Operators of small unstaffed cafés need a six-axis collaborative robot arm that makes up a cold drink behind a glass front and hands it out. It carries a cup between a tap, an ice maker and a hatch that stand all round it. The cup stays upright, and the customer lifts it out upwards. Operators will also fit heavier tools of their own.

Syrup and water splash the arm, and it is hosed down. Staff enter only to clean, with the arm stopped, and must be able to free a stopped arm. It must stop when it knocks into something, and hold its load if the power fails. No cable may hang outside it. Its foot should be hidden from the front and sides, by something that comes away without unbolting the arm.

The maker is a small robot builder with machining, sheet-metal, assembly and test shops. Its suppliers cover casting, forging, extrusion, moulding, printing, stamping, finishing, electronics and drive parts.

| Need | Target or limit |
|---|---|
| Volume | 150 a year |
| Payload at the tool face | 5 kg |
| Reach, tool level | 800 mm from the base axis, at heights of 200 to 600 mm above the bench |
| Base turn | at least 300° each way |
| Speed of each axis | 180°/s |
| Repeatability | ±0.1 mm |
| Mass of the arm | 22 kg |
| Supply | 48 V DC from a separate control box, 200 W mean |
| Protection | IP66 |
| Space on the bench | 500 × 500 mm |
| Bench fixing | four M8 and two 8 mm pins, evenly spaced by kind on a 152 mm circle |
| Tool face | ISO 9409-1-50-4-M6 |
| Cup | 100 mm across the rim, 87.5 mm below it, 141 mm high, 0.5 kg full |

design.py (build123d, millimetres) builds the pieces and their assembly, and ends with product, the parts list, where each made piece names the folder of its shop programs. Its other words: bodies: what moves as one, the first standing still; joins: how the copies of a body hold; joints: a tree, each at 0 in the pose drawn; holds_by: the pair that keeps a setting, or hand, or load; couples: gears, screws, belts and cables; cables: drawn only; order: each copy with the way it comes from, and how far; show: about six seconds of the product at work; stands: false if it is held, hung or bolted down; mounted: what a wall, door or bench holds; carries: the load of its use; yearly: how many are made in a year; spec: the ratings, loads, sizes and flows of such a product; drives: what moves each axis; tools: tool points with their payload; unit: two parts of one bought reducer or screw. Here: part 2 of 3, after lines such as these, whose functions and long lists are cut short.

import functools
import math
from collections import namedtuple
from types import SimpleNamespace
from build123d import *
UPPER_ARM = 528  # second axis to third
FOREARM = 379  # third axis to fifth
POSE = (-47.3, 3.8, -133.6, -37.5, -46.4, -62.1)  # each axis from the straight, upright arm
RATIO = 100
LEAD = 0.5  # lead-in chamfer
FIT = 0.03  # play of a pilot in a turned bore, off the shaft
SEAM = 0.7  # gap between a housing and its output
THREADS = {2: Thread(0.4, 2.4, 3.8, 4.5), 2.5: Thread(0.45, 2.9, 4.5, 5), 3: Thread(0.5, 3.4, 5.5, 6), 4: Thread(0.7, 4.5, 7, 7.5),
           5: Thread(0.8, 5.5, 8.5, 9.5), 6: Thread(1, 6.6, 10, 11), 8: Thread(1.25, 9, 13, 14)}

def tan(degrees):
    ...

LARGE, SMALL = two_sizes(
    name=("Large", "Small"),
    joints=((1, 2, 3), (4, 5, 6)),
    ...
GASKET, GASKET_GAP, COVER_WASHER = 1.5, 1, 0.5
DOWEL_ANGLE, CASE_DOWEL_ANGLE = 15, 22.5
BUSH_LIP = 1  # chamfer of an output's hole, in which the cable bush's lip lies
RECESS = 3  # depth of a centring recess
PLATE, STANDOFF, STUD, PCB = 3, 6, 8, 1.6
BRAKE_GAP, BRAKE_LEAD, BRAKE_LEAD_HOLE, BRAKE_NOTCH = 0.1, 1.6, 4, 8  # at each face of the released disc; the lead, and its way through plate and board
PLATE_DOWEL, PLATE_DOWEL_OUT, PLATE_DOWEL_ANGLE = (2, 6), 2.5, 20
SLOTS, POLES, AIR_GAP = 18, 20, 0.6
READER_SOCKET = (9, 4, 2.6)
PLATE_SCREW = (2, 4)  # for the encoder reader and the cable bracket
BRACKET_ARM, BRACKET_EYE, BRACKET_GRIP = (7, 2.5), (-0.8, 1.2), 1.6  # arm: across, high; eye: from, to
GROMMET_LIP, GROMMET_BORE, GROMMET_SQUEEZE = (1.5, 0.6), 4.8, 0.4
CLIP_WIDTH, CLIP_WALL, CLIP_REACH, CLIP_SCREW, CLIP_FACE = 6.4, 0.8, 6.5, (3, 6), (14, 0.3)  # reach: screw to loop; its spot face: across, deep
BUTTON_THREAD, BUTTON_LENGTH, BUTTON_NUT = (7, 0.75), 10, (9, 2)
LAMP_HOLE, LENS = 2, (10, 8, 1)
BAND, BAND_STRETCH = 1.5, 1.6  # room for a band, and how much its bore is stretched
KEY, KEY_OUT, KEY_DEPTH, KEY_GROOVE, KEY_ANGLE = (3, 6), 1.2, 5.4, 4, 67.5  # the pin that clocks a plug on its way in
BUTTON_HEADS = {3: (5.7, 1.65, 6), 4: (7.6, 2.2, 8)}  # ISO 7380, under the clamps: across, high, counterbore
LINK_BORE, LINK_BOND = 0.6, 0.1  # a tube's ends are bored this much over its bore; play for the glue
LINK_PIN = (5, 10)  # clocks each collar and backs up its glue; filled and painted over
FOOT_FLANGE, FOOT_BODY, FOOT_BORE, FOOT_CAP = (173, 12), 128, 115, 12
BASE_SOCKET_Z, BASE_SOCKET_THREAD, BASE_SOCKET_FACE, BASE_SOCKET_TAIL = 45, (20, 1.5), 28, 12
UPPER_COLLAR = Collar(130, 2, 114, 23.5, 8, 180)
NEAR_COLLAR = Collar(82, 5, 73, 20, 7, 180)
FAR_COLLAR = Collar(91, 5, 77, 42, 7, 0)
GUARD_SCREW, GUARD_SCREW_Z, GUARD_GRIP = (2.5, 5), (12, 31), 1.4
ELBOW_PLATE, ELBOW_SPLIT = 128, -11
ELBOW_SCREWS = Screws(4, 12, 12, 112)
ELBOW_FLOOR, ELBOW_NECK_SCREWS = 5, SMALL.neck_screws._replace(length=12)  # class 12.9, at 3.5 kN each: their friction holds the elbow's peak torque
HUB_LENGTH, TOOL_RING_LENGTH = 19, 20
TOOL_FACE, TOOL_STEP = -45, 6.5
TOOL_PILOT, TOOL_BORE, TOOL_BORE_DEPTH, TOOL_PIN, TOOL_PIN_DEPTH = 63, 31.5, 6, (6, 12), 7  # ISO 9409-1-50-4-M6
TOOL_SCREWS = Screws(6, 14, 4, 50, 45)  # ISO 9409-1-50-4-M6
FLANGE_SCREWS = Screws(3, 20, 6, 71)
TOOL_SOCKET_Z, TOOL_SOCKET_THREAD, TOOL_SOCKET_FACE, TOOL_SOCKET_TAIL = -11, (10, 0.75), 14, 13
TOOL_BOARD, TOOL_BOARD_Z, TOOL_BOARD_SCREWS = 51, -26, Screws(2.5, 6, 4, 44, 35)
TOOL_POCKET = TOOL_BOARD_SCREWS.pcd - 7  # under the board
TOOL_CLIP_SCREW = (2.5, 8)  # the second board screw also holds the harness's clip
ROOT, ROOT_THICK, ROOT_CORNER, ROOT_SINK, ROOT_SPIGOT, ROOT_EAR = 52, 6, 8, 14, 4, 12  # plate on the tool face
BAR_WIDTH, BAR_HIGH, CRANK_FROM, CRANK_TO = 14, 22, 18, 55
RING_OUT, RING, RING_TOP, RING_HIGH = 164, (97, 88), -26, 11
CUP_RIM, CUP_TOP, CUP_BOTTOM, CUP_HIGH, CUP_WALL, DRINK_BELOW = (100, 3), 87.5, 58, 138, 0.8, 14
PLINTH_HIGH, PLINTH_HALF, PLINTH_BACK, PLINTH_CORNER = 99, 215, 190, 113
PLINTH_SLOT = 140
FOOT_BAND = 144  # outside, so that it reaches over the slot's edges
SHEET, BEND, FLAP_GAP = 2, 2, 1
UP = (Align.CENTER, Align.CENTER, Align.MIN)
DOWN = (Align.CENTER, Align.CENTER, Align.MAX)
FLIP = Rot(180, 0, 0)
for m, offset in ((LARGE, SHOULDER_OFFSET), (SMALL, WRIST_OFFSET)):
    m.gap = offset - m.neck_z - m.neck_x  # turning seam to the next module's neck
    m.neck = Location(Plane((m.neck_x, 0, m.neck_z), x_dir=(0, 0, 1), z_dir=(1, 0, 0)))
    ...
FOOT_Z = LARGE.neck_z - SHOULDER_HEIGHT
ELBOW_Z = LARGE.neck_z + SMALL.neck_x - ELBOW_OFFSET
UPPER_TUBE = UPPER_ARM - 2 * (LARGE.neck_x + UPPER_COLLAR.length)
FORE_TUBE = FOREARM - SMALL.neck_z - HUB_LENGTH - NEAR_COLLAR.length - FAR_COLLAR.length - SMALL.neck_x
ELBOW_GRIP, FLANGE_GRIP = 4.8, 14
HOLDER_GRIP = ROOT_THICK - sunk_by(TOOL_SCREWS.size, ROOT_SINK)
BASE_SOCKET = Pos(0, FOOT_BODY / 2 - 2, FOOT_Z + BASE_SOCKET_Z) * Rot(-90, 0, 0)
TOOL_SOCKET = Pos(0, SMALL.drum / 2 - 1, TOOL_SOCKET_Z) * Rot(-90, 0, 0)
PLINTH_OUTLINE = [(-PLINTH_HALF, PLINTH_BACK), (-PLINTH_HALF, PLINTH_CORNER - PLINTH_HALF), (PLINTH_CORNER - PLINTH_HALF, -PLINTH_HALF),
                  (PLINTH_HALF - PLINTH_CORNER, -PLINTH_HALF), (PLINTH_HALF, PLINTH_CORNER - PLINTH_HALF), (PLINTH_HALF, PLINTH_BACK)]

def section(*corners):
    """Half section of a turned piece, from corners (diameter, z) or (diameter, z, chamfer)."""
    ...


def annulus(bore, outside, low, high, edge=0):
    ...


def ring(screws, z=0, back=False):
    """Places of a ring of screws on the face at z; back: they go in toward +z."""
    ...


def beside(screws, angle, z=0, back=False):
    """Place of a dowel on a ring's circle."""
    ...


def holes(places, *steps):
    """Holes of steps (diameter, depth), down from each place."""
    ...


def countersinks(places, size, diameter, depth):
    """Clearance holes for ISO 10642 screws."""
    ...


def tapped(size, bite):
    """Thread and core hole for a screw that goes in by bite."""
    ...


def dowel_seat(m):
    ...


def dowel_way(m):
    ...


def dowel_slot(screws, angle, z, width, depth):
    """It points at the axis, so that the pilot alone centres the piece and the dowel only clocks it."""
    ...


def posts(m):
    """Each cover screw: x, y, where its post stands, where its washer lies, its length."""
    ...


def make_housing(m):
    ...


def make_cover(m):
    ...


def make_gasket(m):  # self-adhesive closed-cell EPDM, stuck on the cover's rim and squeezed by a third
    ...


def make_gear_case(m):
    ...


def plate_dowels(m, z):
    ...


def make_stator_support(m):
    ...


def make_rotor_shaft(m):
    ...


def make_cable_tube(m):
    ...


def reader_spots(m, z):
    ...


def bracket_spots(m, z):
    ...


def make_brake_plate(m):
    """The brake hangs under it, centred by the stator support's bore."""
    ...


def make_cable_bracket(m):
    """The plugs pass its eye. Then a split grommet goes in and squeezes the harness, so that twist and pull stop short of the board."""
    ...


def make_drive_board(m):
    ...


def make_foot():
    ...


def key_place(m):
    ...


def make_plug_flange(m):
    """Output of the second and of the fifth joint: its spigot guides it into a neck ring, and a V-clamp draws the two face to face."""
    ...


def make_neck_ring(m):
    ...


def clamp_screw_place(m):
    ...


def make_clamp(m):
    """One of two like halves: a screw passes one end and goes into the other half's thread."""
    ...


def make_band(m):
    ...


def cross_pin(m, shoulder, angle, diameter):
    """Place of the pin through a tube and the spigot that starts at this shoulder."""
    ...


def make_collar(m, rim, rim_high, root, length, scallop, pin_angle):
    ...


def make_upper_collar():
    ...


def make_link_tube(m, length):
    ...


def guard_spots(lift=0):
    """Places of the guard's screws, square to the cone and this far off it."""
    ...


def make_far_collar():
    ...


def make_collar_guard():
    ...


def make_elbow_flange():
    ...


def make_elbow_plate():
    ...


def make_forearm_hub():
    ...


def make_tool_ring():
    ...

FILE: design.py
def make_tool_flange():
    m, back, step = SMALL, -TOOL_RING_LENGTH, TOOL_FACE + TOOL_STEP
    pocket, thread = TOOL_POCKET, THREADS[FLANGE_SCREWS.size]
    with BuildPart() as flange:
        revolve(section((TOOL_BOARD + 3, back + RECESS, LEAD), (m.neck_pilot - FIT, back + RECESS, LEAD), (m.neck_pilot - FIT, back), (m.drum, back, 1), (m.drum, step, 1.5),
                        (TOOL_PILOT - FIT, step), (TOOL_PILOT - FIT, TOOL_FACE, LEAD), (TOOL_BORE, TOOL_FACE, LEAD), (TOOL_BORE, TOOL_FACE + TOOL_BORE_DEPTH),
                        (0, TOOL_FACE + TOOL_BORE_DEPTH), (0, TOOL_BOARD_Z - 5), (pocket, TOOL_BOARD_Z - 5), (pocket, TOOL_BOARD_Z, 0.3), (TOOL_BOARD + 3, TOOL_BOARD_Z)), Axis.Z)
        holes(ring(TOOL_SCREWS, TOOL_FACE, back=True), *tapped(TOOL_SCREWS.size, TOOL_SCREWS.length - HOLDER_GRIP))
        holes(beside(TOOL_SCREWS, 0, TOOL_FACE, back=True), (TOOL_PIN[0], TOOL_PIN_DEPTH))
        holes(ring(FLANGE_SCREWS, step, back=True), (thread.sink, back - step - FLANGE_GRIP), (thread.clear, back - step))
        dowel_slot(FLANGE_SCREWS, DOWEL_ANGLE, back, *dowel_way(m))
        holes(ring(TOOL_BOARD_SCREWS, TOOL_BOARD_Z), *tapped(TOOL_BOARD_SCREWS.size, TOOL_CLIP_SCREW[1] - 2 * CLIP_WALL - PCB))
    return flange.part


def make_tool_board():
    with BuildPart() as board:
        Cylinder(TOOL_BOARD / 2, PCB, align=UP)
        holes(ring(TOOL_BOARD_SCREWS, PCB), (TOOL_BOARD_SCREWS.size + 0.2, PCB))
    return board.part


def make_cup_holder():
    """x runs out from the tool face, z is up."""
    half, low, reach = BAR_HIGH / 2, RING_TOP - RING_HIGH, RING_OUT - RING[1] / 2
    with BuildPart() as holder:
        with BuildSketch(Plane.XZ) as side:
            Polygon((0, half), (0, -half), (CRANK_FROM - 5, -half), (CRANK_TO - 7, low - 4), (reach, low), (reach, RING_TOP), (CRANK_TO, RING_TOP), (CRANK_FROM, half), align=None)
            fillet(side.vertices().filter_by(lambda v: 0 < v.X < reach - 1), 10)
        extrude(amount=BAR_WIDTH / 2, both=True)
        with Locations((RING_OUT, 0, low)):
            Cylinder(RING[0] / 2, RING_HIGH, align=UP)
            Cylinder(RING[1] / 2, RING_HIGH, align=UP, mode=Mode.SUBTRACT)
        fillet([e for e in holder.edges().filter_by(Axis.Z) if abs(abs(e.center().Y) - BAR_WIDTH / 2) < 0.01 and e.center().X > CRANK_TO + 20], 15)
        with BuildSketch(Plane.YZ):
            RectangleRounded(ROOT, ROOT, ROOT_CORNER)
            with Locations((0, TOOL_SCREWS.pcd / 2)):  # takes the ISO 9409-1 pin, so that it goes on one way only
                Circle(ROOT_EAR / 2)
                Circle(TOOL_PIN[0] / 2 + 0.1, mode=Mode.SUBTRACT)
        extrude(amount=ROOT_THICK)
        with BuildSketch(Plane.YZ):  # centres in the ISO 9409-1 bore
            Circle(TOOL_BORE / 2 - 0.15)
        extrude(amount=-ROOT_SPIGOT)
        chamfer(holder.faces().sort_by(Axis.X)[0].edges(), LEAD)
        countersinks([Rot(0, 90, 0) * p for p in ring(TOOL_SCREWS, ROOT_THICK)], TOOL_SCREWS.size, ROOT_SINK, ROOT_THICK)
    return holder.part


def make_foot_band():
    """It hides the foot's top above the plinth, and holds there by its own tension."""
    with BuildPart() as band:
        revolve(annulus(FOOT_BODY - BAND_STRETCH, FOOT_BAND, FOOT_Z + PLINTH_HIGH, -SEAM, edge=0.3), Axis.Z)
    return band.part


def plinth_flaps():
    """Each flap: the middle of its bend's inner edge on the top, the way it faces, its width."""
    flaps, last = [], len(PLINTH_OUTLINE) - 2
    for k, (a, b) in enumerate(zip(PLINTH_OUTLINE, PLINTH_OUTLINE[1:])):
        way = (Vector(b) - Vector(a)).normalized()
        out, mitre = Vector(way.Y, -way.X), (BEND + SHEET) * tan(22.5) + FLAP_GAP / 2
        a, b = Vector(a) + way * mitre * (k > 0), Vector(b) - way * mitre * (k < last)
        flaps.append(((a + b) / 2 - out * (BEND + SHEET), out, (b - a).length))
    return flaps


def plinth_top():
    with BuildSketch() as top:
        Polygon(*[tuple(mid + Vector(-out.Y, out.X) * end * width / 2)[:2] for mid, out, width in plinth_flaps() for end in (-1, 1)], align=None)
        with Locations((0, PLINTH_BACK)):  # open to the back: it slides round the foot
            SlotCenterToCenter(2 * PLINTH_BACK, PLINTH_SLOT, rotation=90, mode=Mode.SUBTRACT)
    return top.sketch


def make_plinth():
    with BuildPart() as plinth:
        extrude(Pos(0, 0, PLINTH_HIGH) * plinth_top(), SHEET, dir=(0, 0, -1))
        for mid, out, width in plinth_flaps():
            with BuildSketch(Plane(mid + Vector(0, 0, PLINTH_HIGH - SHEET - BEND), x_dir=out, z_dir=out.cross(Vector(0, 0, 1)))):
                Circle(BEND + SHEET)
                Circle(BEND, mode=Mode.SUBTRACT)
                Rectangle(2 * BEND + SHEET, 2 * BEND + SHEET, align=Align.MIN, mode=Mode.INTERSECT)
                with Locations((BEND, 0)):
                    Rectangle(SHEET, PLINTH_HIGH - SHEET - BEND, align=(Align.MIN, Align.MAX))
            extrude(amount=width / 2, both=True)
    return plinth.part


@functools.cache
def make_screw(size, length):
    """ISO 4762."""
    head, tip = THREADS[size].head, 0.12 * size
    with BuildPart() as screw:
        revolve(section((0, -length), (size, -length, tip), (size, 0), (head, 0), (head, size, 0.08 * size), (0, size)), Axis.Z)
        with BuildSketch(Plane.XY.offset(size)):
            RegularPolygon({2: 1.5, 2.5: 2, 3: 2.5, 4: 3, 5: 4, 6: 5, 8: 6}[size] / 2, 6, major_radius=False)
        extrude(amount=-0.55 * size, mode=Mode.SUBTRACT)
    return screw.part


@functools.cache
def make_sunk_screw(size, length):
    """ISO 10642."""
    with BuildPart() as screw:
        revolve(section((0, -length), (size, -length, 0.1 * size), (size, -0.62 * size), (2.24 * size, 0), (0, 0)), Axis.Z)
        with BuildSketch():
            RegularPolygon(size / 3, 6, major_radius=False)
        extrude(amount=-0.44 * size, mode=Mode.SUBTRACT)
    return screw.part


def make_dowel(size, length):
    with BuildPart() as dowel:
        revolve(section((0, 0), (size, 0, 0.1 * size), (size, length, 0.1 * size), (0, length)), Axis.Z)
    return dowel.part


@functools.cache
def make_button_screw(size, length):
    """ISO 7380."""
    head, high, _ = BUTTON_HEADS[size]
    with BuildPart() as screw:
        with BuildSketch(Plane.XZ):
            with BuildLine():
                Polyline((0.48 * size, high), (0, high), (0, -length), (0.38 * size, -length), (size / 2, 0.12 * size - length), (size / 2, 0), (head / 2, 0), (head / 2, 0.15 * high))
                RadiusArc((head / 2, 0.15 * high), (0.48 * size, high), -0.6 * head)
            make_face()
        revolve(axis=Axis.Z)
        with BuildSketch(Plane.XY.offset(high)):
            RegularPolygon({3: 2, 4: 2.5}[size] / 2, 6, major_radius=False)
        extrude(amount=-0.6 * high, mode=Mode.SUBTRACT)
    return screw.part


def make_foot_cap():
    with BuildPart() as cap:
        revolve(section((0, 0), (FOOT_BORE, 0, 1), (FOOT_BORE, FOOT_CAP, 1), (FOOT_BORE - 5, FOOT_CAP), (FOOT_BORE - 5, 2), (0, 2)), Axis.Z)
    return cap.part


def make_output_bearing_ring(m, inner):
    (land, face, back), (recess, floor), (roller, middle) = m.inner_ring, m.inner_recess, m.roller
    pitch, reach = land + 0.5, roller * math.sqrt(2) / 2
    rollers = section((pitch - 2 * reach, middle), (pitch, middle - reach), (pitch + 2 * reach, middle), (pitch, middle + reach))
    with BuildPart() as race:
        if inner:
            revolve(section((m.tube[0], floor), (recess, floor), (recess, face, 0.3), (land, face, LEAD), (land, back, 0.3), (m.tube[0], back, LEAD)), Axis.Z)
            revolve(rollers, Axis.Z)
            holes(ring(m.output_screws, face, back=True), (m.output_screws.size, output_thread(m)))
            holes(beside(m.output_screws, m.output_dowel, face, back=True), dowel_seat(m))
            holes(ring(m.cup_screws, back), (THREADS[m.cup_screws.size].clear, back - floor))
        else:
            (low, high), rim, thread = m.outer_ring, m.mouth - 0.3, THREADS[m.case_screws.size]
            revolve(section((pitch + 0.5, low), (rim, low, 0.3), (rim, m.case_z, 0.3), (m.outer_pilot, m.case_z), (m.outer_pilot, high, 0.3), (pitch + 0.5, high)), Axis.Z)
            revolve(Pos(0.1, 0, 0) * rollers, Axis.Z, mode=Mode.SUBTRACT)
            holes(ring(m.case_screws, low, back=True), (thread.sink + 0.7, m.case_screw_z - low), (thread.clear, m.case_z - low))
            holes(beside(m.case_screws, CASE_DOWEL_ANGLE, m.case_z), (m.dowel[0] + 0.1, m.case_z - low))
    return race.part


def output_thread(m):
    return m.deck + m.output_screws.length - m.inner_ring[1] + 2


def make_ball_bearing_ring(bore, outside, width, inner):
    """The inner ring is drawn with its row of balls."""
    pitch, ball = (bore + outside) / 2, (outside - bore) / 4
    with BuildPart() as race:
        revolve(annulus(bore, pitch - 0.8 * ball, 0, width, 0.3) if inner else annulus(pitch + 0.8 * ball, outside, 0, width, 0.3), Axis.Z)
        with BuildSketch(Plane.XZ):
            with Locations((pitch / 2, width / 2)):
                Circle(ball / 2 + (0 if inner else 0.06))
        revolve(axis=Axis.Z, mode=Mode.ADD if inner else Mode.SUBTRACT)
    return race.part


def make_circular_spline(m):
    with BuildPart() as spline:
        revolve(annulus(1.002 * m.pitch_circle, m.gear, *m.gear_z, edge=LEAD), Axis.Z)
        holes(ring(m.gear_screws, m.gear_z[1]), (THREADS[m.gear_screws.size].clear, m.gear_z[1]))
    return spline.part


def make_flexspline(m):
    outside, wall, low, boss = 0.993 * m.pitch_circle, 0.012 * m.pitch_circle, m.inner_ring[2], m.cup_boss[0]
    with BuildPart() as cup:
        revolve(section((m.tube[0], low, 0.3), (boss, low), (boss, low + wall / 2), (outside - wall, low + wall / 2, 3 * wall), (outside - wall, m.gear_z[0] - wall),
                        (outside, m.gear_z[0]), (outside, m.gear_z[1]), (outside - 3 * wall, m.gear_z[1]), (outside - 3 * wall, low + 1.5 * wall, 2.5 * wall),
                        (boss, low + 1.5 * wall), (boss, m.boss_top), (m.tube[0], m.boss_top, 0.3)), Axis.Z)
        holes(ring(m.cup_screws, m.boss_top), (THREADS[m.cup_screws.size].clear, m.cup_boss[1]))
    return cup.part


def make_wave_generator(m):
    outside, ball, track = 0.95 * m.pitch_circle, 0.07 * m.pitch_circle, 0.82 * m.pitch_circle
    nose_d, top, middle = m.front_bearing[0], m.gear_z[1] - 0.3, sum(m.gear_z) / 2
    with BuildPart() as plug:
        revolve(section((m.shaft_bore, m.wave_z), (outside, m.wave_z, 0.3), (outside, top), (nose_d + 2.5, top), (nose_d + 2.5, m.front_bearing_z),
                        (nose_d + FIT, m.front_bearing_z), (nose_d + FIT, m.gear_z[1]), (m.shaft_bore, m.gear_z[1])), Axis.Z)
        revolve(annulus(track - 0.8 * ball, track + 0.8 * ball, middle, top), Axis.Z, mode=Mode.SUBTRACT)
        with Locations((0, 0, middle)):
            with PolarLocations(track / 2, 23):
                Sphere(ball / 2)
        holes(ring(m.wave_screws, m.gear_z[1]), (THREADS[m.wave_screws.size].clear, m.gear_z[1]))
    return plug.part


def make_stator_stack(m):
    with BuildPart() as stack:
        revolve(annulus(m.stator[1], m.stator[0], *m.stack), Axis.Z)
        with PolarLocations(m.stator[1] / 2, SLOTS, 180 / SLOTS):
            Box(2.4, 1.2, m.top, align=UP, mode=Mode.SUBTRACT)
    return stack.part


def make_stator_windings(m):  # only the end turns are drawn
    inner, outer = m.stator[1] + 2.6, m.stator[0] - 4.4
    with BuildPart() as windings:
        for face, end in ((m.stack[0], m.stack[0] - m.winding), (m.stack[1], m.stack[1] + m.winding)):
            revolve(section((inner, face), (outer, face), (outer, end, 0.3 * m.winding), (inner, end, 0.3 * m.winding)), Axis.Z)
            with Locations((0, 0, end)):
                with PolarLocations((inner + outer) / 4, SLOTS, 180 / SLOTS):
                    Box(outer - inner, 1, 1.5 * m.winding, mode=Mode.SUBTRACT)
    return windings.part


def make_rotor(m):
    outside = m.stator[1] - 2 * AIR_GAP
    with BuildPart() as rotor:
        revolve(annulus(m.rotor_bore, outside, m.stack[0] - 2, m.stack[1] + 2), Axis.Z)
        with PolarLocations(outside / 2, POLES):
            Box((outside - m.rotor_bore) / 2, 0.5, m.top, align=UP, mode=Mode.SUBTRACT)
    return rotor.part


def make_seal(m):
    shaft, width = m.inner_ring[0], m.seal
    high = m.mouth - shaft
    outline = [(0.93, 0), (1, 0.1), (1, 0.9), (0.93, 1), (0.75, 1), (0.72, 0.28), (0.4, 0.28), (0.35, 0.5), (0.42, 0.8), (0.25, 0.95), (0, 0.72), (0.2, 0.28), (0.22, 0)]
    with BuildPart() as seal:
        revolve(section(*[(shaft + a * high, b * width) for a, b in outline]), Axis.Z)
    return seal.part


def brake_thread(m):
    return m.brake_screws.length - PLATE + 1.5


def make_brake(m):
    """Counter plate, three spacers and the magnet; the coil and the springs inside it are not drawn."""
    bore, outside, _ = m.brake
    with BuildPart() as body:
        revolve(annulus(bore, outside, m.brake_z, m.brake_z + m.brake_layers[0], edge=0.3), Axis.Z)
        with Locations(*ring(m.brake_screws, m.brake_z + m.brake_layers[0])):
            Cylinder(m.brake_screws.size / 2 + 0.5, m.coil_z - m.brake_z, align=UP)
        revolve(annulus(bore, outside, m.coil_z, m.plate_z, edge=0.3), Axis.Z)
        holes(ring(m.brake_screws, m.plate_z), (m.brake_screws.size, brake_thread(m)))
    return body.part


def make_brake_armature(m):
    """Drawn against the magnet, as with power on; without it the springs press it on the disc."""
    with BuildPart() as armature:
        revolve(annulus(m.brake[0], m.brake[1] - 1, m.armature_z, m.coil_z), Axis.Z)
        holes(ring(m.brake_screws, m.coil_z), (m.brake_screws.size + 1.1, m.brake_layers[2]))
    return armature.part


def make_brake_disc(m):
    with BuildPart() as disc:
        with BuildSketch(Plane.XY.offset(m.disc_z)):
            Rectangle(m.brake_square + BRAKE_GAP, m.brake_square + BRAKE_GAP)
            Circle(m.rotor_bore / 2 + BRAKE_GAP, mode=Mode.INTERSECT)
        hole = extrude(amount=m.brake_layers[1], mode=Mode.PRIVATE)
        with Locations((0, 0, m.disc_z)):
            Cylinder(m.brake_disc / 2, m.brake_layers[1], align=UP)
        add(hole, mode=Mode.SUBTRACT)
    return disc.part


def make_plain_ring(bore, outside, high):
    with BuildPart() as plain:
        revolve(annulus(bore, outside, 0, high), Axis.Z)
    return plain.part


def make_cable_bush(m):
    """It guides the harness and doesn't grip it; its lip is shut in between the output and the cable tube."""
    outside, top = m.deck_hole, m.inner_ring[1]
    with BuildPart() as bush:
        revolve(section((m.bush_bore, m.deck, BUSH_LIP), (outside, m.deck, LEAD), (outside, top - BUSH_LIP), (outside + 2 * BUSH_LIP, top), (m.bush_bore, top, LEAD)), Axis.Z)
    return bush.part


def make_grommet(m):
    (low, high), lip, thick, outside = BRACKET_EYE, m.eye[0] + GROMMET_LIP[0], GROMMET_LIP[1], m.eye[0] + GROMMET_SQUEEZE
    with BuildPart() as grommet:
        revolve(section((GROMMET_BORE, low), (outside, low, LEAD), (outside, high), (lip, high), (lip, high + thick), (GROMMET_BORE, high + thick)), Axis.Z)
    return grommet.part


def make_clip(m):
    """Its screw stands at the origin, and the harness runs through it along y."""
    with BuildPart() as clip:
        with BuildSketch(Plane.XZ):
            with Locations((-CLIP_SCREW[0], 0)):
                Rectangle(CLIP_SCREW[0] + CLIP_REACH, 2 * CLIP_WALL, align=Align.MIN)
            with Locations((CLIP_REACH, CLIP_WALL + m.clip / 2)):
                Circle(CLIP_WALL + m.clip / 2)
                Circle(m.clip / 2, mode=Mode.SUBTRACT)
        extrude(amount=CLIP_WIDTH / 2, both=True)
        holes([Pos(0, 0, 2 * CLIP_WALL)], (CLIP_SCREW[0] + 0.2, 2 * CLIP_WALL))
    return clip.part


def make_encoder_reader(m):
    near, far, width = m.reader
    with BuildPart() as reader:
        with BuildSketch():
            with Locations(((near + far) / 2, 0)):
                RectangleRounded(far - near, width, 2)
        extrude(amount=PCB)
        for x in ((m.tube_end + m.output_magnet) / 4 + 1, sum(m.rotor_magnet) / 4):  # a sensor over each ring
            with Locations((x, 0, 0)):
                Box(3, 4, 0.9, align=DOWN)
        with Locations((near + READER_SOCKET[0] / 2, width / 2 - 4, PCB)):  # keyed socket
            Box(*READER_SOCKET, align=UP)
        holes(reader_spots(m, PCB), (THREADS[PLATE_SCREW[0]].clear, PCB))
    return reader.part


def make_standoff(m):
    size = m.board_screws.size
    with BuildPart() as standoff:
        with BuildSketch():
            RegularPolygon((size + 2.5) / 2, 6, major_radius=False)
        extrude(amount=STANDOFF)
        Cylinder(size / 2, STUD, align=DOWN)
        holes([Pos(0, 0, STANDOFF)], (size, STANDOFF - 1.5))
    return standoff.part


def make_button():
    with BuildPart() as button:
        revolve(section((0, -BUTTON_LENGTH), (BUTTON_THREAD[0], -BUTTON_LENGTH), (BUTTON_THREAD[0], 0), (9.5, 0), (9.5, 1.2, 0.4), (6, 1.2), (6, 3, 0.4), (0, 3)), Axis.Z)
    return button.part


def make_button_nut():
    with BuildPart() as nut:
        with BuildSketch():
            RegularPolygon(BUTTON_NUT[0] / 2, 6, major_radius=False)
            Circle(BUTTON_THREAD[0] / 2, mode=Mode.SUBTRACT)
        extrude(amount=BUTTON_NUT[1])
    return nut.part


def make_lens():
    with BuildPart() as lens:
        Box(*LENS, align=DOWN)
    return lens.part


def make_panel_socket(thread, flange, collar, out, tail):
    with BuildPart() as socket:
        revolve(section((0, -tail), (thread, -tail, LEAD), (thread, 0), (flange, 0), (flange, 3, LEAD), (collar, 3), (collar, out, 0.3), (collar - 2, out), (collar - 2, 1), (0, 1)), Axis.Z)
        with Locations((collar / 2 - 1, 0, 1)):  # key
            Box(1.5, 1.5, out - 1.5, align=UP)
    return socket.part


def make_cup():
    with BuildPart() as cup:
        revolve(section((0, -CUP_HIGH), (CUP_BOTTOM, -CUP_HIGH, 3), (CUP_TOP, 0), (CUP_RIM[0], 0, 1), (CUP_RIM[0], CUP_RIM[1], 1), (CUP_TOP - 2 * CUP_WALL, CUP_RIM[1]),
                        (CUP_TOP - 2 * CUP_WALL, 0), (CUP_BOTTOM - 2 * CUP_WALL, CUP_WALL - CUP_HIGH, 3), (0, CUP_WALL - CUP_HIGH)), Axis.Z)
    return cup.part


def make_drink():
    low, bottom = CUP_WALL - CUP_HIGH, CUP_BOTTOM - 2 * CUP_WALL
    level = CUP_TOP - 2 * CUP_WALL + (CUP_TOP - CUP_BOTTOM) * DRINK_BELOW / low
    with BuildPart() as drink:
        revolve(section((0, low), (bottom, low, 3), (level, -DRINK_BELOW), (0, -DRINK_BELOW)), Axis.Z)
    return drink.part


# ---------------------------------------------------------------- where the joints stand
def frame(origin, z, x):
    return Location(Plane(origin, x_dir=x, z_dir=z))


def turned(joint):
    return Rot(0, 0, POSE[joint - 1])


def on_neck(m, output, z, x=1):
    """The module whose neck face lies at z on an output."""
    return output * frame((0, 0, z), (0, 0, 1), (x, 0, 0)) * m.neck.inverse()


SIZE = {j: m for m in (LARGE, SMALL) for j in m.joints}
HOUSING, OUTPUT = {}, {}  # frame of each joint's housing, and of its output
OUTPUT[1] = Pos(0, 0, -FOOT_Z)
HOUSING[1] = OUTPUT[1] * turned(1)
OUTPUT[2] = HOUSING[1] * LARGE.neck * Pos(0, 0, LARGE.gap)
HOUSING[2] = OUTPUT[2] * turned(2)
HOUSING[3] = HOUSING[2] * Pos(UPPER_ARM, 0, 0) * Rot(0, 0, 180)
OUTPUT[3] = HOUSING[3] * turned(3)
HOUSING[4] = on_neck(SMALL, OUTPUT[3], ELBOW_Z)
OUTPUT[4] = HOUSING[4] * turned(4)
HOUSING[5] = on_neck(SMALL, OUTPUT[4], SMALL.neck_z + SMALL.neck_x - FOREARM, -1)
OUTPUT[5] = HOUSING[5] * turned(5)
HOUSING[6] = on_neck(SMALL, OUTPUT[5], -SMALL.gap)
OUTPUT[6] = HOUSING[6] * turned(6)
NECK = {j: HOUSING[j] * SIZE[j].neck for j in SIZE}
HUB_FACE = OUTPUT[4] * Pos(0, 0, -HUB_LENGTH) * FLIP
HOLDER = OUTPUT[6] * frame((0, 0, TOOL_FACE), (1, 0, 0), (0, 0, -1))
CUP = HOLDER * Pos(RING_OUT, 0, RING_TOP)
TOOL_CLIP = ring(TOOL_BOARD_SCREWS, TOOL_BOARD_Z + PCB)[1] * Rot(0, 0, -90)

LINKS = ["base", "shoulder", "upper arm", "elbow", "forearm", "wrist", "flange"]
AXES = dict(enumerate(["J1 base", "J2 shoulder", "J3 elbow", "J4 forearm roll", "J5 wrist bend", "J6 flange"], 1))
HOUSING_LINK = {j: LINKS[j if j < 3 else j - 1] for j in SIZE}  # the first two housings turn about their outputs
OUTPUT_LINK = {j: LINKS[j - 1 if j < 3 else j] for j in SIZE}
ROTOR_LINK, BRAKE_LINK = [{j: f"J{j} {name}" for j in SIZE} for name in ("rotor", "brake")]
SIDES = {"housing": (HOUSING, HOUSING_LINK), "output": (OUTPUT, OUTPUT_LINK), "rotor": (HOUSING, ROTOR_LINK), "brake": (HOUSING, BRAKE_LINK)}

# ---------------------------------------------------------------- parts list
Piece = namedtuple("Piece", "make entry copies")
Copy = namedtuple("Copy", "name joint link place")
PIECES = {}
WHITE, PLINTH_GREY, BAND_GREY = "#f4f1ec paint", "#b4b7bd paint", "#d9dce3 rubber"
BRIGHT, BLACK = "stainless steel", "blackened steel"  # screws of class A2-70, and of class 12.9 inside the drives and the elbow
OUTPUTS = dict(enumerate(["Foot", "Shoulder flange", "Elbow flange", "Forearm hub", "Wrist flange", "Tool ring"], 1))
HERE = [Location()]


def piece(name, make, entry, side, joints, places=HERE):
    """Lists a piece with its places on that side of each of these joints."""
    frames, links = SIDES[side]
    copies = PIECES.setdefault(name, Piece(make, entry, [])).copies
    for j in joints:
        for place in places:
            copies.append(Copy(f"{name}-{len(copies) + 1}", j, links[j], frames[j] * place))


def made(name, make, material, finish, *where):
    piece(name, make, {"folder": name.lower().replace(" ", "_"), "material": material, "finish": finish}, *where)


def bought(name, make, what, material, finish, grams, *where, **more):
    piece(name, make, {"bought": what, "material": material, "finish": finish, "grams": grams, **more}, *where)


def screws(name, size, length, *where, finish=BRIGHT):
    piece(name, lambda: make_screw(size, length), {"bought": f"ISO4762 M{size}x{length}", "finish": finish}, *where)


def screw_ring(name, pattern, z, side, joints, back=False, on=Location(), finish=BRIGHT):
    screws(name, pattern.size, pattern.length, side, joints, [on * p for p in ring(pattern, z, back)], finish=finish)


def sunk_screws(name, pattern, *where):
    size, length = pattern[:2]
    piece(name, lambda: make_sunk_screw(size, length), {"bought": f"ISO10642 M{size}x{length}"}, *where)


def dowel(name, size, out, side, joints, faces, **more):
    """Dowels that stand this far out of their faces."""
    piece(name, lambda: make_dowel(*size), {"bought": "ISO2338 {}x{}".format(*size), **more}, side, joints, [p * Pos(0, 0, out - size[1]) for p in faces])


def thread(size, start, end, male=False, pitch=None):
    return {"male": male, "d": size, "pitch": pitch or THREADS[size].pitch, "from": list(start), "to": list(end)}


def tapped_ring(pattern, z, depth):
    return [thread(pattern.size, p.position, p.position + Vector(0, 0, depth)) for p in ring(pattern, z)]


def clip(m, *where):
    bought(f"{m.name} cable clip", lambda: make_clip(m), f"miniature P-clip {m.clip} x {CLIP_WIDTH}, nylon", "PA6", "white plastic", 0.2, *where)


def neck_clip(m):
    return m.clip_seat * Rot(0, 0, 90 * m.clip_side)

def list_module(m):
    n, js, k = m.name, m.joints, int(m is SMALL)
    fixed, out, rotor = ("housing", js), ("output", js), ("rotor", js)
    made(f"{n} housing", lambda: make_housing(m), "aluminium A356", WHITE, *fixed)
    made(f"{n} cover", lambda: make_cover(m), "PC-ABS", "#f6f5f3 plastic", *fixed)
    made(f"{n} gasket", lambda: make_gasket(m), "foam", "#c9c7c2 rubber", *fixed, [m.seam * Pos(0, 0, GASKET_GAP - GASKET)])
    made(f"{n} gear case", lambda: make_gear_case(m), "aluminium 6061-T6", "aluminium", *fixed)
    made(f"{n} stator support", lambda: make_stator_support(m), "aluminium 6061-T6", "aluminium", *fixed)
    made(f"{n} rotor shaft", lambda: make_rotor_shaft(m), "aluminium 7075-T6", "aluminium", *rotor)
    made(f"{n} cable tube", lambda: make_cable_tube(m), "stainless steel 303", "stainless steel", *out)
    made(f"{n} brake plate", lambda: make_brake_plate(m), "aluminium 6061-T6", "aluminium", *fixed, [Pos(0, 0, m.plate_z)])
    made(f"{n} cable bracket", lambda: make_cable_bracket(m), "PA12", "white plastic", *fixed, [Pos(0, 0, m.plate_top)])
    made(f"{n} drive board", lambda: make_drive_board(m), "FR4", "green plastic", *fixed, [Pos(0, 0, m.board_z)])

    # Output bearings, gear sets, brakes and the small motor's rotor have bores and hole circles to the maker's order.
    what = f"bolted crossed roller bearing {m.tube[0]} x {m.mouth} x {m.inner_ring[2] - m.inner_ring[1]:g}, with a ground seal land, {m.bearing_load} kN static"
    inner_threads = tapped_ring(m.output_screws, m.inner_ring[1], output_thread(m))
    bought(f"{n} output bearing outer ring", lambda: make_output_bearing_ring(m, False), what, "bearing steel", "ground steel", (355, 107)[k], *fixed)
    bought(f"{n} output bearing inner ring", lambda: make_output_bearing_ring(m, True), what, "bearing steel", "ground steel", (545, 205)[k], *out, threads=inner_threads)
    what = f"strain wave reducer, {('high-torque ', '')[k]}hollow cup set {m.gear_size}, {RATIO} to 1, {m.torque[0]} N m mean, {m.torque[1]} N m peak"
    bought(f"{n} circular spline", lambda: make_circular_spline(m), what, "cast iron", "grey steel", (180, 62)[k], *fixed)
    bought(f"{n} flexspline", lambda: make_flexspline(m), what, "alloy steel", "bright steel", (90, 30)[k], *out)
    bought(f"{n} wave generator", lambda: make_wave_generator(m), what, "bearing steel", "bright steel", (150, 50)[k], *rotor)
    what = f"frameless torque motor {m.stator[0]} x {m.stack[1] - m.stack[0]:g}, bore {m.rotor_bore}, 48 V, {m.motor_torque} N m, 3000 rpm"
    bought(f"{n} stator", lambda: make_stator_stack(m), what, "laminated silicon steel", "steel", (290, 55)[k], *fixed)
    bought(f"{n} stator windings", lambda: make_stator_windings(m), what, "copper, potted", "copper", (145, 22)[k], *fixed)
    bought(f"{n} rotor", lambda: make_rotor(m), what, "steel ring with neodymium magnets", "nickel", (190, 40)[k], *rotor)
    for end, sizes, z, outer_side, inner_side, grams in (("front", m.front_bearing, m.front_bearing_z, fixed, rotor, (14, 3.5)[k]),
                                                         ("rear", m.rear_bearing, m.rear_z, rotor, out, (3, 1.5)[k])):
        what = "thin section ball bearing {} x {} x {}, sealed".format(*sizes)
        for race, side in (("outer", outer_side), ("inner", inner_side)):
            make = functools.partial(make_ball_bearing_ring, *sizes, race == "inner")
            bought(f"{n} {end} bearing {race} ring", make, what, "bearing steel", "ground steel", grams, *side, [Pos(0, 0, z)])
    (wall, thick), seat = m.spiral_ring, m.spiral_seat[0]
    bought(f"{n} retaining ring", functools.partial(make_plain_ring, seat - 2 * wall, seat, thick), f"internal spiral retaining ring of flat wire, light series, for a bore of {m.front_bearing[1]}, {wall} x {thick}",
           "spring steel", BLACK, (2.7, 1.1)[k], *fixed, [Pos(0, 0, m.front_bearing_z - thick)])
    bought(f"{n} seal", lambda: make_seal(m), f"rotary shaft seal {m.inner_ring[0]} x {m.mouth} x {m.seal}, nbr", "rubber", "black rubber", (58, 19)[k], *fixed, [Pos(0, 0, LEAD)])
    what = "slim spring-applied holding brake {1} x {0} x {2}, dry disc, {3} N m, 48 V {4} W".format(*m.brake, m.brake_torque, m.brake_watts)
    bought(f"{n} brake", lambda: make_brake(m), what, "steel and copper", "zinc steel", (235, 55)[k], *fixed, threads=tapped_ring(m.brake_screws, m.plate_z, -brake_thread(m)))
    bought(f"{n} brake armature", lambda: make_brake_armature(m), what, "steel", "bright steel", (52, 10)[k], "brake", js)
    bought(f"{n} brake disc", lambda: make_brake_disc(m), what, "friction lining on steel", "dark grey plastic", (11, 2)[k], *rotor)
    bought(f"{n} rotor magnet ring", lambda: make_plain_ring(*m.rotor_magnet, m.magnet_top - m.magnet_z), "magnet ring {} x {} for an absolute encoder".format(*m.rotor_magnet),
           "bonded ferrite on steel", "dark grey plastic", (5.3, 1.6)[k], *rotor, [Pos(0, 0, m.magnet_z)])
    bought(f"{n} output magnet ring", lambda: make_plain_ring(m.tube_end, m.output_magnet, m.magnet_top - m.magnet_z), f"magnet ring {m.tube_end} x {m.output_magnet} for an absolute encoder",
           "bonded ferrite on steel", "dark grey plastic", (2.3, 0.7)[k], *out, [Pos(0, 0, m.magnet_z)])
    bought(f"{n} encoder reader", lambda: make_encoder_reader(m), f"dual magnetic encoder reader {m.reader[2]}, both absolute, 16 and 18 bit, 3.3 V", "FR4", "blue plastic", (3, 2)[k],
           *fixed, [Pos(0, 0, m.plate_top)])
    bought(f"{n} cable bush", lambda: make_cable_bush(m), f"open cable bush {m.bush_bore} x {m.deck_hole}, nylon", "PA6", "black plastic", (4.6, 0.4)[k], *out)
    bought(f"{n} cable grommet", lambda: make_grommet(m), f"split strain relief grommet {m.eye[0]} for a 5 to 6 mm bundle, nbr", "rubber", "black rubber", (0.5, 0.2)[k], *fixed, [Pos(0, 0, m.plate_top)])
    clip(m, *fixed, [neck_clip(m)])
    size = m.board_screws.size
    bought(f"{n} standoff", lambda: make_standoff(m), f"male-female hexagon standoff M{size} x {STANDOFF} + {STUD}, brass", "brass", "brass", (1.5, 1.1)[k], *fixed,
           ring(m.board_screws, m.plate_top), threads=[thread(size, (0, 0, -0.75), (0, 0, -STUD), True), thread(size, (0, 0, STANDOFF), (0, 0, 1.5))])
    size, pitch = BUTTON_THREAD
    bought("Release button", make_button, "panel push button 7 mm, sealed to IP67, gold signal contact, 3.3 V", "brass", "nickel", 3, *fixed, [Pos(*m.button_at, m.button_z)],
           threads=[thread(size, (0, 0, 0), (0, 0, -BUTTON_LENGTH), True, pitch)])
    bought("Button nut", make_button_nut, "panel nut M7 x 0.75, 9 across flats", "brass", "nickel", 0.5, *fixed, [Pos(*m.button_at, m.button_z - 2 - BUTTON_NUT[1])],
           threads=[thread(size, (0, 0, BUTTON_NUT[1]), (0, 0, 0), False, pitch)])
    bought("Lamp window", make_lens, "light diffuser chip {} x {} x {}".format(*LENS), "acrylic", "#9aa3ad plastic", 0.2, *fixed, [Pos(*m.lamp_at, m.top - m.cover_wall)])

    screw_ring(f"{n} case screw", m.case_screws, m.case_screw_z, *fixed, back=True, finish=BLACK)
    screw_ring(f"{n} gear screw", m.gear_screws, m.gear_screw_z, *fixed, back=True, finish=BLACK)
    screw_ring(f"{n} cup screw", m.cup_screws, m.inner_recess[1], *out, back=True, finish=BLACK)
    screw_ring(f"{n} output screw", m.output_screws, m.deck, *out, back=True, finish=BLACK)
    screw_ring(f"{n} wave screw", m.wave_screws, m.wave_z, *rotor, back=True, finish=BLACK)
    screw_ring(f"{n} brake screw", m.brake_screws, m.plate_top, *fixed)
    screw_ring(f"{n} board screw", m.board_screws, m.board_z + PCB, *fixed)
    screw_ring(f"{n} neck screw", m.neck_screws, m.neck_grip - m.neck_seat, "housing", [j for j in js if j in (2, 3, 5)], on=m.neck)
    screws("Clip screw", *CLIP_SCREW, *fixed, [m.clip_seat * Pos(0, 0, 2 * CLIP_WALL)])
    screws("Reader screw", *PLATE_SCREW, *fixed, reader_spots(m, m.plate_top + PCB))
    screws("Bracket screw", *PLATE_SCREW, *fixed, bracket_spots(m, m.plate_top + BRACKET_GRIP))
    for x, y, _, head, length in posts(m):
        bought(f"{n} cover washer", lambda: make_plain_ring(*m.cover_washer, COVER_WASHER), "sealing washer {} x {} x {}, nylon".format(*m.cover_washer, COVER_WASHER), "PA6", "white plastic", 0.01,
               *fixed, [Pos(x, y, head)])
        screws(f"{n} {'long' if x < 0 else 'short'} cover screw", m.cover_size, length, *fixed, [Pos(x, y, head + COVER_WASHER)])
    dowel(f"{n} case dowel", m.case_dowel, m.dowel_out + m.case_dowel[1] - m.dowel[1], *fixed, beside(m.case_screws, CASE_DOWEL_ANGLE, m.ledge[0], back=True))
    dowel(f"{n} neck dowel", m.dowel, m.dowel_out, *fixed, [m.neck * p for p in beside(m.neck_screws, DOWEL_ANGLE, -m.neck_seat)])
    dowel(f"{n} output dowel", m.dowel, m.dowel_out, *out, beside(m.output_screws, m.output_dowel, m.inner_ring[1], back=True))
    dowel("Plate dowel", PLATE_DOWEL, PLATE_DOWEL_OUT, *fixed, plate_dowels(m, m.plate_z))


def list_plug_joint(m, n, j, neck):
    """The joint between the output of module j and the neck of another."""
    made(f"{n} flange", lambda: make_plug_flange(m), "aluminium 6061-T6", "aluminium", "output", [j])
    made(f"{n} ring", lambda: make_neck_ring(m), "aluminium 6061-T6", "aluminium", "output", [j])
    made(f"{n} band", lambda: make_band(m), "silicone", BAND_GREY, "output", [j], [Pos(0, 0, 0.1 - m.gap)])
    halves, (size, length) = [Rot(0, 0, m.clamp_angle + turn) for turn in (0, 180)], m.neck_screws[:2]
    made(f"{n} clamp", lambda: make_clamp(m), "steel C45", "zinc steel", "output", [j], halves)
    screws(f"{n} screw", *m.clamp_screw, "output", [j], [half * clamp_screw_place(m) for half in halves], finish=BLACK)
    piece(f"{n} ring screw", lambda: make_button_screw(size, length), {"bought": f"ISO7380 M{size}x{length}", "finish": BLACK}, "housing", [neck],
          [m.neck * p for p in ring(m.neck_screws, m.neck_grip - m.neck_seat)])
    dowel(f"{n} dowel", KEY, KEY_OUT, "output", [j], key_place(m))


def list_links():
    alloy = "aluminium 6061-T6"
    made("Foot", make_foot, "aluminium A356", WHITE, "output", [1])
    made("Plinth", make_plinth, "steel DC01", PLINTH_GREY, "output", [1], [Pos(0, 0, FOOT_Z)])
    made("Foot band", make_foot_band, "silicone", "#b4b7bd rubber", "output", [1])
    size, pitch = BASE_SOCKET_THREAD
    bought("Base socket", functools.partial(make_panel_socket, size, 26, 23, 18, BASE_SOCKET_TAIL), "circular connector M23, 4 + 4 pins, panel, potted leads, IP67, 48 V 28 A", "brass", "nickel", 45, "output", [1], [BASE_SOCKET],
           threads=[thread(size, (0, 0, 0), (0, 0, -BASE_SOCKET_TAIL), True, pitch)])
    bought("Foot cap", make_foot_cap, f"sealing end cap {FOOT_BORE} x {FOOT_CAP}, nbr on steel", "rubber", "black rubber", 95, "output", [1], [Pos(0, 0, FOOT_Z + 1.5)])
    list_plug_joint(LARGE, "Shoulder", 2, 1)
    made("Upper arm collar", make_upper_collar, alloy, WHITE, "housing", [2, 3], [LARGE.neck])
    made("Upper arm tube", lambda: make_link_tube(LARGE, UPPER_TUBE), alloy, WHITE, "housing", [2], [LARGE.neck * Pos(0, 0, UPPER_COLLAR.length)])
    made("Elbow flange", make_elbow_flange, alloy, WHITE, "output", [3])
    made("Elbow plate", make_elbow_plate, alloy, WHITE, "output", [3])
    screw_ring("Elbow screw", ELBOW_SCREWS, ELBOW_SPLIT - ELBOW_GRIP, "output", [3], back=True)
    screw_ring("Elbow neck screw", ELBOW_NECK_SCREWS, ELBOW_FLOOR, "housing", [4], on=SMALL.neck, finish=BLACK)
    dowel("Elbow dowel", LARGE.dowel, LARGE.dowel_out, "output", [3], beside(ELBOW_SCREWS, DOWEL_ANGLE, ELBOW_SPLIT, back=True))
    hub = Pos(0, 0, -HUB_LENGTH) * FLIP
    made("Forearm hub", make_forearm_hub, alloy, WHITE, "output", [4])
    made("Near collar", lambda: make_collar(SMALL, *NEAR_COLLAR), alloy, WHITE, "output", [4], [hub])
    made("Forearm tube", lambda: make_link_tube(SMALL, FORE_TUBE), alloy, WHITE, "output", [4], [hub * Pos(0, 0, NEAR_COLLAR.length)])
    made("Far collar", make_far_collar, alloy, WHITE, "housing", [5], [SMALL.neck])
    made("Collar guard", make_collar_guard, "PA12", "black plastic", "housing", [5], [SMALL.neck])
    screws("Guard screw", *GUARD_SCREW, "housing", [5], [SMALL.neck * p for p in guard_spots(GUARD_GRIP)])
    for m, collar, side, joints, on in ((LARGE, UPPER_COLLAR, "housing", [2, 3], LARGE.neck), (SMALL, NEAR_COLLAR, "output", [4], hub), (SMALL, FAR_COLLAR, "housing", [5], SMALL.neck)):
        dowel("Link pin", LINK_PIN, -LINK_BOND, side, joints, [on * p for p in cross_pin(m, collar.length, collar.pin_angle, m.link_tube[0])], finish=WHITE)
    screw_ring("Hub screw", SMALL.neck_screws, SMALL.neck_grip, "output", [4], on=hub)
    dowel("Hub dowel", SMALL.dowel, SMALL.dowel_out, "output", [4], [hub * p for p in beside(SMALL.neck_screws, DOWEL_ANGLE)])
    list_plug_joint(SMALL, "Wrist", 5, 6)
    tool = ("output", [6])
    made("Tool ring", make_tool_ring, alloy, "#cfd3d8 aluminium", *tool)
    made("Tool flange", make_tool_flange, alloy, "#a9aeb4 aluminium", *tool)
    made("Tool board", make_tool_board, "FR4", "green plastic", *tool, [Pos(0, 0, TOOL_BOARD_Z)])
    screw_ring("Flange screw", FLANGE_SCREWS, -TOOL_RING_LENGTH - FLANGE_GRIP, *tool, back=True)
    dowel("Flange dowel", SMALL.dowel, SMALL.dowel_out, *tool, beside(FLANGE_SCREWS, DOWEL_ANGLE, -TOOL_RING_LENGTH, back=True))
    screws("Tool board screw", *TOOL_BOARD_SCREWS[:2], *tool, [p for p in ring(TOOL_BOARD_SCREWS, TOOL_BOARD_Z + PCB) if p.position != TOOL_CLIP.position])
    clip(SMALL, *tool, [TOOL_CLIP])
    screws("Tool clip screw", *TOOL_CLIP_SCREW, *tool, [TOOL_CLIP * Pos(0, 0, 2 * CLIP_WALL)])
    size, pitch = TOOL_SOCKET_THREAD
    bought("Tool socket", functools.partial(make_panel_socket, size, 13, 8.5, 5, TOOL_SOCKET_TAIL), "circular connector M8 A, 8 pins, panel, front mount, IP67, 30 V 2 A", "brass", "nickel", 8, *tool, [TOOL_SOCKET],
           threads=[thread(size, (0, 0, 0), (0, 0, -TOOL_SOCKET_TAIL), True, pitch)])
    holder = OUTPUT[6].inverse() * HOLDER
    made("Cup holder", make_cup_holder, "PA12", "#4a4e53 plastic", *tool, [holder])
    dowel("Holder pin", TOOL_PIN, TOOL_PIN[1] - TOOL_PIN_DEPTH + 0.6, *tool, beside(TOOL_SCREWS, 0, TOOL_FACE, back=True), finish=BRIGHT)
    sunk_screws("Holder screw", TOOL_SCREWS, *tool, ring(TOOL_SCREWS, TOOL_FACE - HOLDER_GRIP, back=True))
    cup = [OUTPUT[6].inverse() * CUP]
    bought("Cup", make_cup, "cold-drink cup", "PET", "clear", 20, *tool, cup, prop=True)
    bought("Drink", make_drink, "iced coffee", "water", "#8a5a3c plastic", 475, *tool, cup, prop=True)


list_module(LARGE)
list_module(SMALL)
list_links()


def placed(name):
    shape = PIECES[name].make()
    return [copy.place * shape for copy in PIECES[name].copies]


if __name__ == "__main__":
    assembly = Compound(children=[
        *placed("Large housing"),  # Large housing
        *placed("Large cover"),  # Large cover
        *placed("Large gasket"),  # Large gasket
        *placed("Large gear case"),  # Large gear case
        *placed("Large stator support"),  # Large stator support
        *placed("Large rotor shaft"),  # Large rotor shaft
        *placed("Large cable tube"),  # Large cable tube
        *placed("Large brake plate"),  # Large brake plate
        *placed("Large drive board"),  # Large drive board
        *placed("Large output bearing outer ring"),  # Large output bearing outer ring
        *placed("Large output bearing inner ring"),  # Large output bearing inner ring
        *placed("Large circular spline"),  # Large circular spline
        *placed("Large flexspline"),  # Large flexspline
        *placed("Large wave generator"),  # Large wave generator
        *placed("Large stator"),  # Large stator
        *placed("Large stator windings"),  # Large stator windings
        *placed("Large rotor"),  # Large rotor
        *placed("Large front bearing outer ring"),  # Large front bearing outer ring
        *placed("Large front bearing inner ring"),  # Large front bearing inner ring
        *placed("Large retaining ring"),  # Large retaining ring
        *placed("Large rear bearing outer ring"),  # Large rear bearing outer ring
        *placed("Large rear bearing inner ring"),  # Large rear bearing inner ring
        *placed("Large seal"),  # Large seal
        *placed("Large brake"),  # Large brake
        *placed("Large brake armature"),  # Large brake armature
        *placed("Large brake disc"),  # Large brake disc
        *placed("Large rotor magnet ring"),  # Large rotor magnet ring
        *placed("Large output magnet ring"),  # Large output magnet ring
        *placed("Large encoder reader"),  # Large encoder reader
        *placed("Large cable bush"),  # Large cable bush
        *placed("Large standoff"),  # Large standoff
        *placed("Release button"),  # Release button
        *placed("Button nut"),  # Button nut
        *placed("Lamp window"),  # Lamp window
        *placed("Large case screw"),  # Large case screw
        *placed("Large gear screw"),  # Large gear screw
        *placed("Large cup screw"),  # Large cup screw
        *placed("Large output screw"),  # Large output screw
        *placed("Large wave screw"),  # Large wave screw
        *placed("Large brake screw"),  # Large brake screw
        *placed("Large board screw"),  # Large board screw
        *placed("Large neck screw"),  # Large neck screw
        *placed("Reader screw"),  # Reader screw
        *placed("Bracket screw"),  # Bracket screw
        *placed("Large cover washer"),  # Large cover washer
        *placed("Large long cover screw"),  # Large long cover screw
        *placed("Large short cover screw"),  # Large short cover screw
        *placed("Large case dowel"),  # Large case dowel
        *placed("Large neck dowel"),  # Large neck dowel
        *placed("Large output dowel"),  # Large output dowel
        *placed("Small housing"),  # Small housing
        *placed("Small cover"),  # Small cover
        *placed("Small gasket"),  # Small gasket
        *placed("Small gear case"),  # Small gear case
        *placed("Small stator support"),  # Small stator support
        *placed("Small rotor shaft"),  # Small rotor shaft
        *placed("Small cable tube"),  # Small cable tube
        *placed("Small brake plate"),  # Small brake plate
        *placed("Small drive board"),  # Small drive board
        *placed("Small output bearing outer ring"),  # Small output bearing outer ring
        *placed("Small output bearing inner ring"),  # Small output bearing inner ring
        *placed("Small circular spline"),  # Small circular spline
        *placed("Small flexspline"),  # Small flexspline
        *placed("Small wave generator"),  # Small wave generator
        *placed("Small stator"),  # Small stator
        *placed("Small stator windings"),  # Small stator windings
        *placed("Small rotor"),  # Small rotor
        *placed("Small front bearing outer ring"),  # Small front bearing outer ring
        *placed("Small front bearing inner ring"),  # Small front bearing inner ring
        *placed("Small retaining ring"),  # Small retaining ring
        *placed("Small rear bearing outer ring"),  # Small rear bearing outer ring
        *placed("Small rear bearing inner ring"),  # Small rear bearing inner ring
        *placed("Small seal"),  # Small seal
        *placed("Small brake"),  # Small brake
        *placed("Small brake armature"),  # Small brake armature
        *placed("Small brake disc"),  # Small brake disc
        *placed("Small rotor magnet ring"),  # Small rotor magnet ring
        *placed("Small output magnet ring"),  # Small output magnet ring
        *placed("Small encoder reader"),  # Small encoder reader
        *placed("Small cable bush"),  # Small cable bush
        *placed("Small standoff"),  # Small standoff
        *placed("Small case screw"),  # Small case screw
        *placed("Small gear screw"),  # Small gear screw
        *placed("Small cup screw"),  # Small cup screw
        *placed("Small output screw"),  # Small output screw
        *placed("Small wave screw"),  # Small wave screw
        *placed("Small brake screw"),  # Small brake screw
        *placed("Small board screw"),  # Small board screw
        *placed("Small neck screw"),  # Small neck screw
        *placed("Small cover washer"),  # Small cover washer
        *placed("Small long cover screw"),  # Small long cover screw
        *placed("Small short cover screw"),  # Small short cover screw
        *placed("Small case dowel"),  # Small case dowel
        *placed("Small neck dowel"),  # Small neck dowel
        *placed("Small output dowel"),  # Small output dowel
        *placed("Foot"),  # Foot
        *placed("Plinth"),  # Plinth
        *placed("Foot band"),  # Foot band
        *placed("Base socket"),  # Base socket
        *placed("Foot cap"),  # Foot cap
        *placed("Large cable bracket"),  # Large cable bracket
        *placed("Small cable bracket"),  # Small cable bracket
        *placed("Large cable grommet"),  # Large cable grommet
        *placed("Small cable grommet"),  # Small cable grommet
        *placed("Large cable clip"),  # Large cable clip
        *placed("Small cable clip"),  # Small cable clip
        *placed("Clip screw"),  # Clip screw
        *placed("Plate dowel"),  # Plate dowel
        *placed("Shoulder flange"),  # Shoulder flange
        *placed("Shoulder ring"),  # Shoulder ring
        *placed("Shoulder ring screw"),  # Shoulder ring screw
        *placed("Shoulder clamp"),  # Shoulder clamp
        *placed("Shoulder band"),  # Shoulder band
        *placed("Shoulder screw"),  # Shoulder screw
        *placed("Shoulder dowel"),  # Shoulder dowel
        *placed("Upper arm collar"),  # Upper arm collar
        *placed("Upper arm tube"),  # Upper arm tube
        *placed("Elbow flange"),  # Elbow flange
        *placed("Elbow plate"),  # Elbow plate
        *placed("Elbow screw"),  # Elbow screw
        *placed("Elbow neck screw"),  # Elbow neck screw
        *placed("Elbow dowel"),  # Elbow dowel
        *placed("Forearm hub"),  # Forearm hub
        *placed("Near collar"),  # Near collar
        *placed("Forearm tube"),  # Forearm tube
        *placed("Far collar"),  # Far collar
        *placed("Collar guard"),  # Collar guard
        *placed("Guard screw"),  # Guard screw
        *placed("Link pin"),  # Link pin
        *placed("Hub screw"),  # Hub screw
        *placed("Hub dowel"),  # Hub dowel
        *placed("Wrist flange"),  # Wrist flange
        *placed("Wrist ring"),  # Wrist ring
        *placed("Wrist ring screw"),  # Wrist ring screw
        *placed("Wrist clamp"),  # Wrist clamp
        *placed("Wrist band"),  # Wrist band
        *placed("Wrist screw"),  # Wrist screw
        *placed("Wrist dowel"),  # Wrist dowel
        *placed("Tool ring"),  # Tool ring
        *placed("Tool flange"),  # Tool flange
        *placed("Tool board"),  # Tool board
        *placed("Flange screw"),  # Flange screw
        *placed("Flange dowel"),  # Flange dowel
        *placed("Tool board screw"),  # Tool board screw
        *placed("Tool clip screw"),  # Tool clip screw
        *placed("Tool socket"),  # Tool socket
        *placed("Cup holder"),  # Cup holder
        *placed("Holder pin"),  # Holder pin
        *placed("Holder screw"),  # Holder screw
        *placed("Cup"),  # Cup
        *placed("Drink"),  # Drink
    ])


# ---------------------------------------------------------------- joins
def of(name, joint=None):
    """Names of a piece's copies, at one joint or at all."""
    name = name if name in PIECES else f"{SIZE[joint].name} {name}"
    return [c.name for c in PIECES[name].copies if joint in (None, c.joint)]


def one(name, joint=None):
    return of(name, joint)[0]


def along(place, way=(0, 0, 1)):
    return (place * Pos(*way)).position - place.position


def module_joins(j):
    # Each ball bearing has one tight ring. The front one's outer ring lies between a shoulder and a retaining ring, and compound keeps it from creeping; the rear one's floats in the shaft.
    pairs = [("stator", "stator support", "glue"), ("rotor", "rotor shaft", "glue"), ("front bearing outer ring", "stator support", "glue"),
             ("front bearing inner ring", "rotor shaft", "press"), ("rear bearing inner ring", "cable tube", "press"),
             ("rotor magnet ring", "rotor shaft", "glue"), ("output magnet ring", "cable tube", "glue"), ("seal", "housing", "press"), ("case dowel", "housing", "press"),
             ("neck dowel", "housing", "press"), ("output dowel", "output bearing inner ring", "press"), ("Lamp window", "cover", "glue"), ("gasket", "cover", "glue"),
             ("cable grommet", "cable bracket", "press"), ("cable bush", OUTPUTS[j], "press")]
    return [[one(a, j), one(b, j), how] for a, b, how in pairs] + [[copy, one("stator support", j), "press"] for copy in of("Plate dowel", j)]


# The shoulder's band is stretched over the two halves of its clamp, and is captive between the housings.
# The wrist's band is stretched onto its ring and holds by its own tension
LINK_JOINS = [[one(a), one(b), how] for a, b, how in (
    ("Foot cap", "Foot", "press"), ("Foot band", "Foot", "press"), ("Wrist band", "Wrist ring", "press"), ("Near collar", "Forearm tube", "glue"), ("Far collar", "Forearm tube", "glue"),
    ("Elbow dowel", "Elbow flange", "press"), ("Hub dowel", "Forearm hub", "press"), ("Flange dowel", "Tool ring", "press"), ("Cup", "Cup holder", "rests"), ("Drink", "Cup", "rests"))]
LINK_JOINS += [[collar, one("Upper arm tube"), "glue"] for collar in of("Upper arm collar")]
LINK_JOINS += [[one(f"{n} dowel"), one(f"{n} flange"), "press"] for n in ("Shoulder", "Wrist")] + [[one("Holder pin"), one("Tool flange"), "press"]]
LINK_JOINS += [[half, one(f"{n} {lip}"), "clamp"] for n in ("Shoulder", "Wrist") for half in of(f"{n} clamp") for lip in ("flange", "ring")]
LINK_JOINS += [[*pair, "press"] for pair in zip(of("Link pin"), of("Upper arm collar") + of("Near collar") + of("Far collar"))]


# ---------------------------------------------------------------- order of assembly
def put(copies, way, travel=150):
    return {"put": copies, "from": way, "travel": travel}


def group(name, *steps):
    return {"group": name, "steps": [s for step in steps for s in (step if isinstance(step, list) else [step])]}


def drive_in(name, j=None, travel=70):
    """Screws and dowels come along their own axes."""
    copies = [c for c in PIECES[name if name in PIECES else f"{SIZE[j].name} {name}"].copies if j in (None, c.joint)]
    ways = {}
    for c in copies:
        ways.setdefault(tuple(round(v, 6) for v in along(c.place)), []).append(c.name)
    return [put(names, way, travel) for way, names in ways.items()]


def drop_in(name, j, axis, lift=55):
    """Screws round a tube or housing come in from the side, then down their holes."""
    copies = [c for c in PIECES[name].copies if c.joint == j]
    return [{"put": [c.name], "path": [along(c.place) * lift, (c.place.position - axis.position).project_to_plane(Plane((0, 0, 0), z_dir=along(axis))).normalized() * 70]} for c in copies]


def module_steps(j):
    """A joint module is built on the bench, its drive goes into the housing from the front, and it is run in."""
    back, front = along(HOUSING[j]), -along(HOUSING[j])

    def add_on(*names, way=back):
        return put([c for name in names for c in of(name, j)], way)

    return [
        group(f"J{j} rotor unit", {"put": of("rotor shaft", j)}, add_on("rotor")),
        group(f"J{j} motor", {"put": of("stator support", j)}, drive_in("Plate dowel", j), add_on("front bearing outer ring", "front bearing inner ring", way=front),
              {"put": of("retaining ring", j), "in_place": "wound"}, add_on("stator", "stator windings"), put([f"@J{j} rotor unit"], back), add_on("wave generator", way=front), drive_in("wave screw", j)),
        group(f"J{j} cup", {"put": of("flexspline", j)}, add_on("cable tube")),
        group(f"J{j} bearing", {"put": of("output bearing outer ring", j) + of("output bearing inner ring", j)}, drive_in("output dowel", j)),
        group(f"J{j} brake unit", {"put": of("brake plate", j)}, add_on("brake", "brake armature", "brake disc", way=front), drive_in("brake screw", j)),
        # The cup screws are tightened from the front with the gear in mesh; by them it also comes apart for fresh grease.
        group(f"J{j} drive", {"put": of("gear case", j)}, add_on("circular spline"), put([f"@J{j} cup"], front), put([f"@J{j} motor"], back), drive_in("gear screw", j),
              put([f"@J{j} bearing"], front), drive_in("cup screw", j), add_on("rear bearing outer ring", "rear bearing inner ring"),
              add_on("rotor magnet ring"), add_on("output magnet ring"), put([f"@J{j} brake unit"], back), drive_in("standoff", j),
              add_on("encoder reader"), drive_in("Reader screw", j), add_on("cable bracket"), drive_in("Bracket screw", j), add_on("drive board"), drive_in("board screw", j)),
        group(f"J{j} module", {"put": of("housing", j)}, drive_in("case dowel", j), drive_in("neck dowel", j), put([f"@J{j} drive"], front), drive_in("case screw", j),
              add_on("seal", way=front), put([one("cable clip", j)], along(NECK[j]), 50), drive_in("Clip screw", j)),
        group(f"J{j} cover", {"put": of("cover", j)}, add_on("Release button"), add_on("Button nut", way=front), add_on("Lamp window", way=front), add_on("gasket", way=front))]


def with_output(j, name, *more):
    return group(f"J{j}", {"put": [f"@J{j} module"]}, put([name], -along(OUTPUT[j])), drive_in("output screw", j), *more)


def bush(j):
    return put(of("cable bush", j), along(OUTPUT[j]), 50)


def clamp_on(name):
    """The two halves come from the sides and are drawn together evenly; then the band covers them."""
    halves = [put([half.name], along(half.place, (0, 1, 0)), 80) for half in PIECES[f"{name} clamp"].copies]
    return halves + drive_in(f"{name} screw", travel=50) + [{"put": of(f"{name} band"), "in_place": "opened"}]
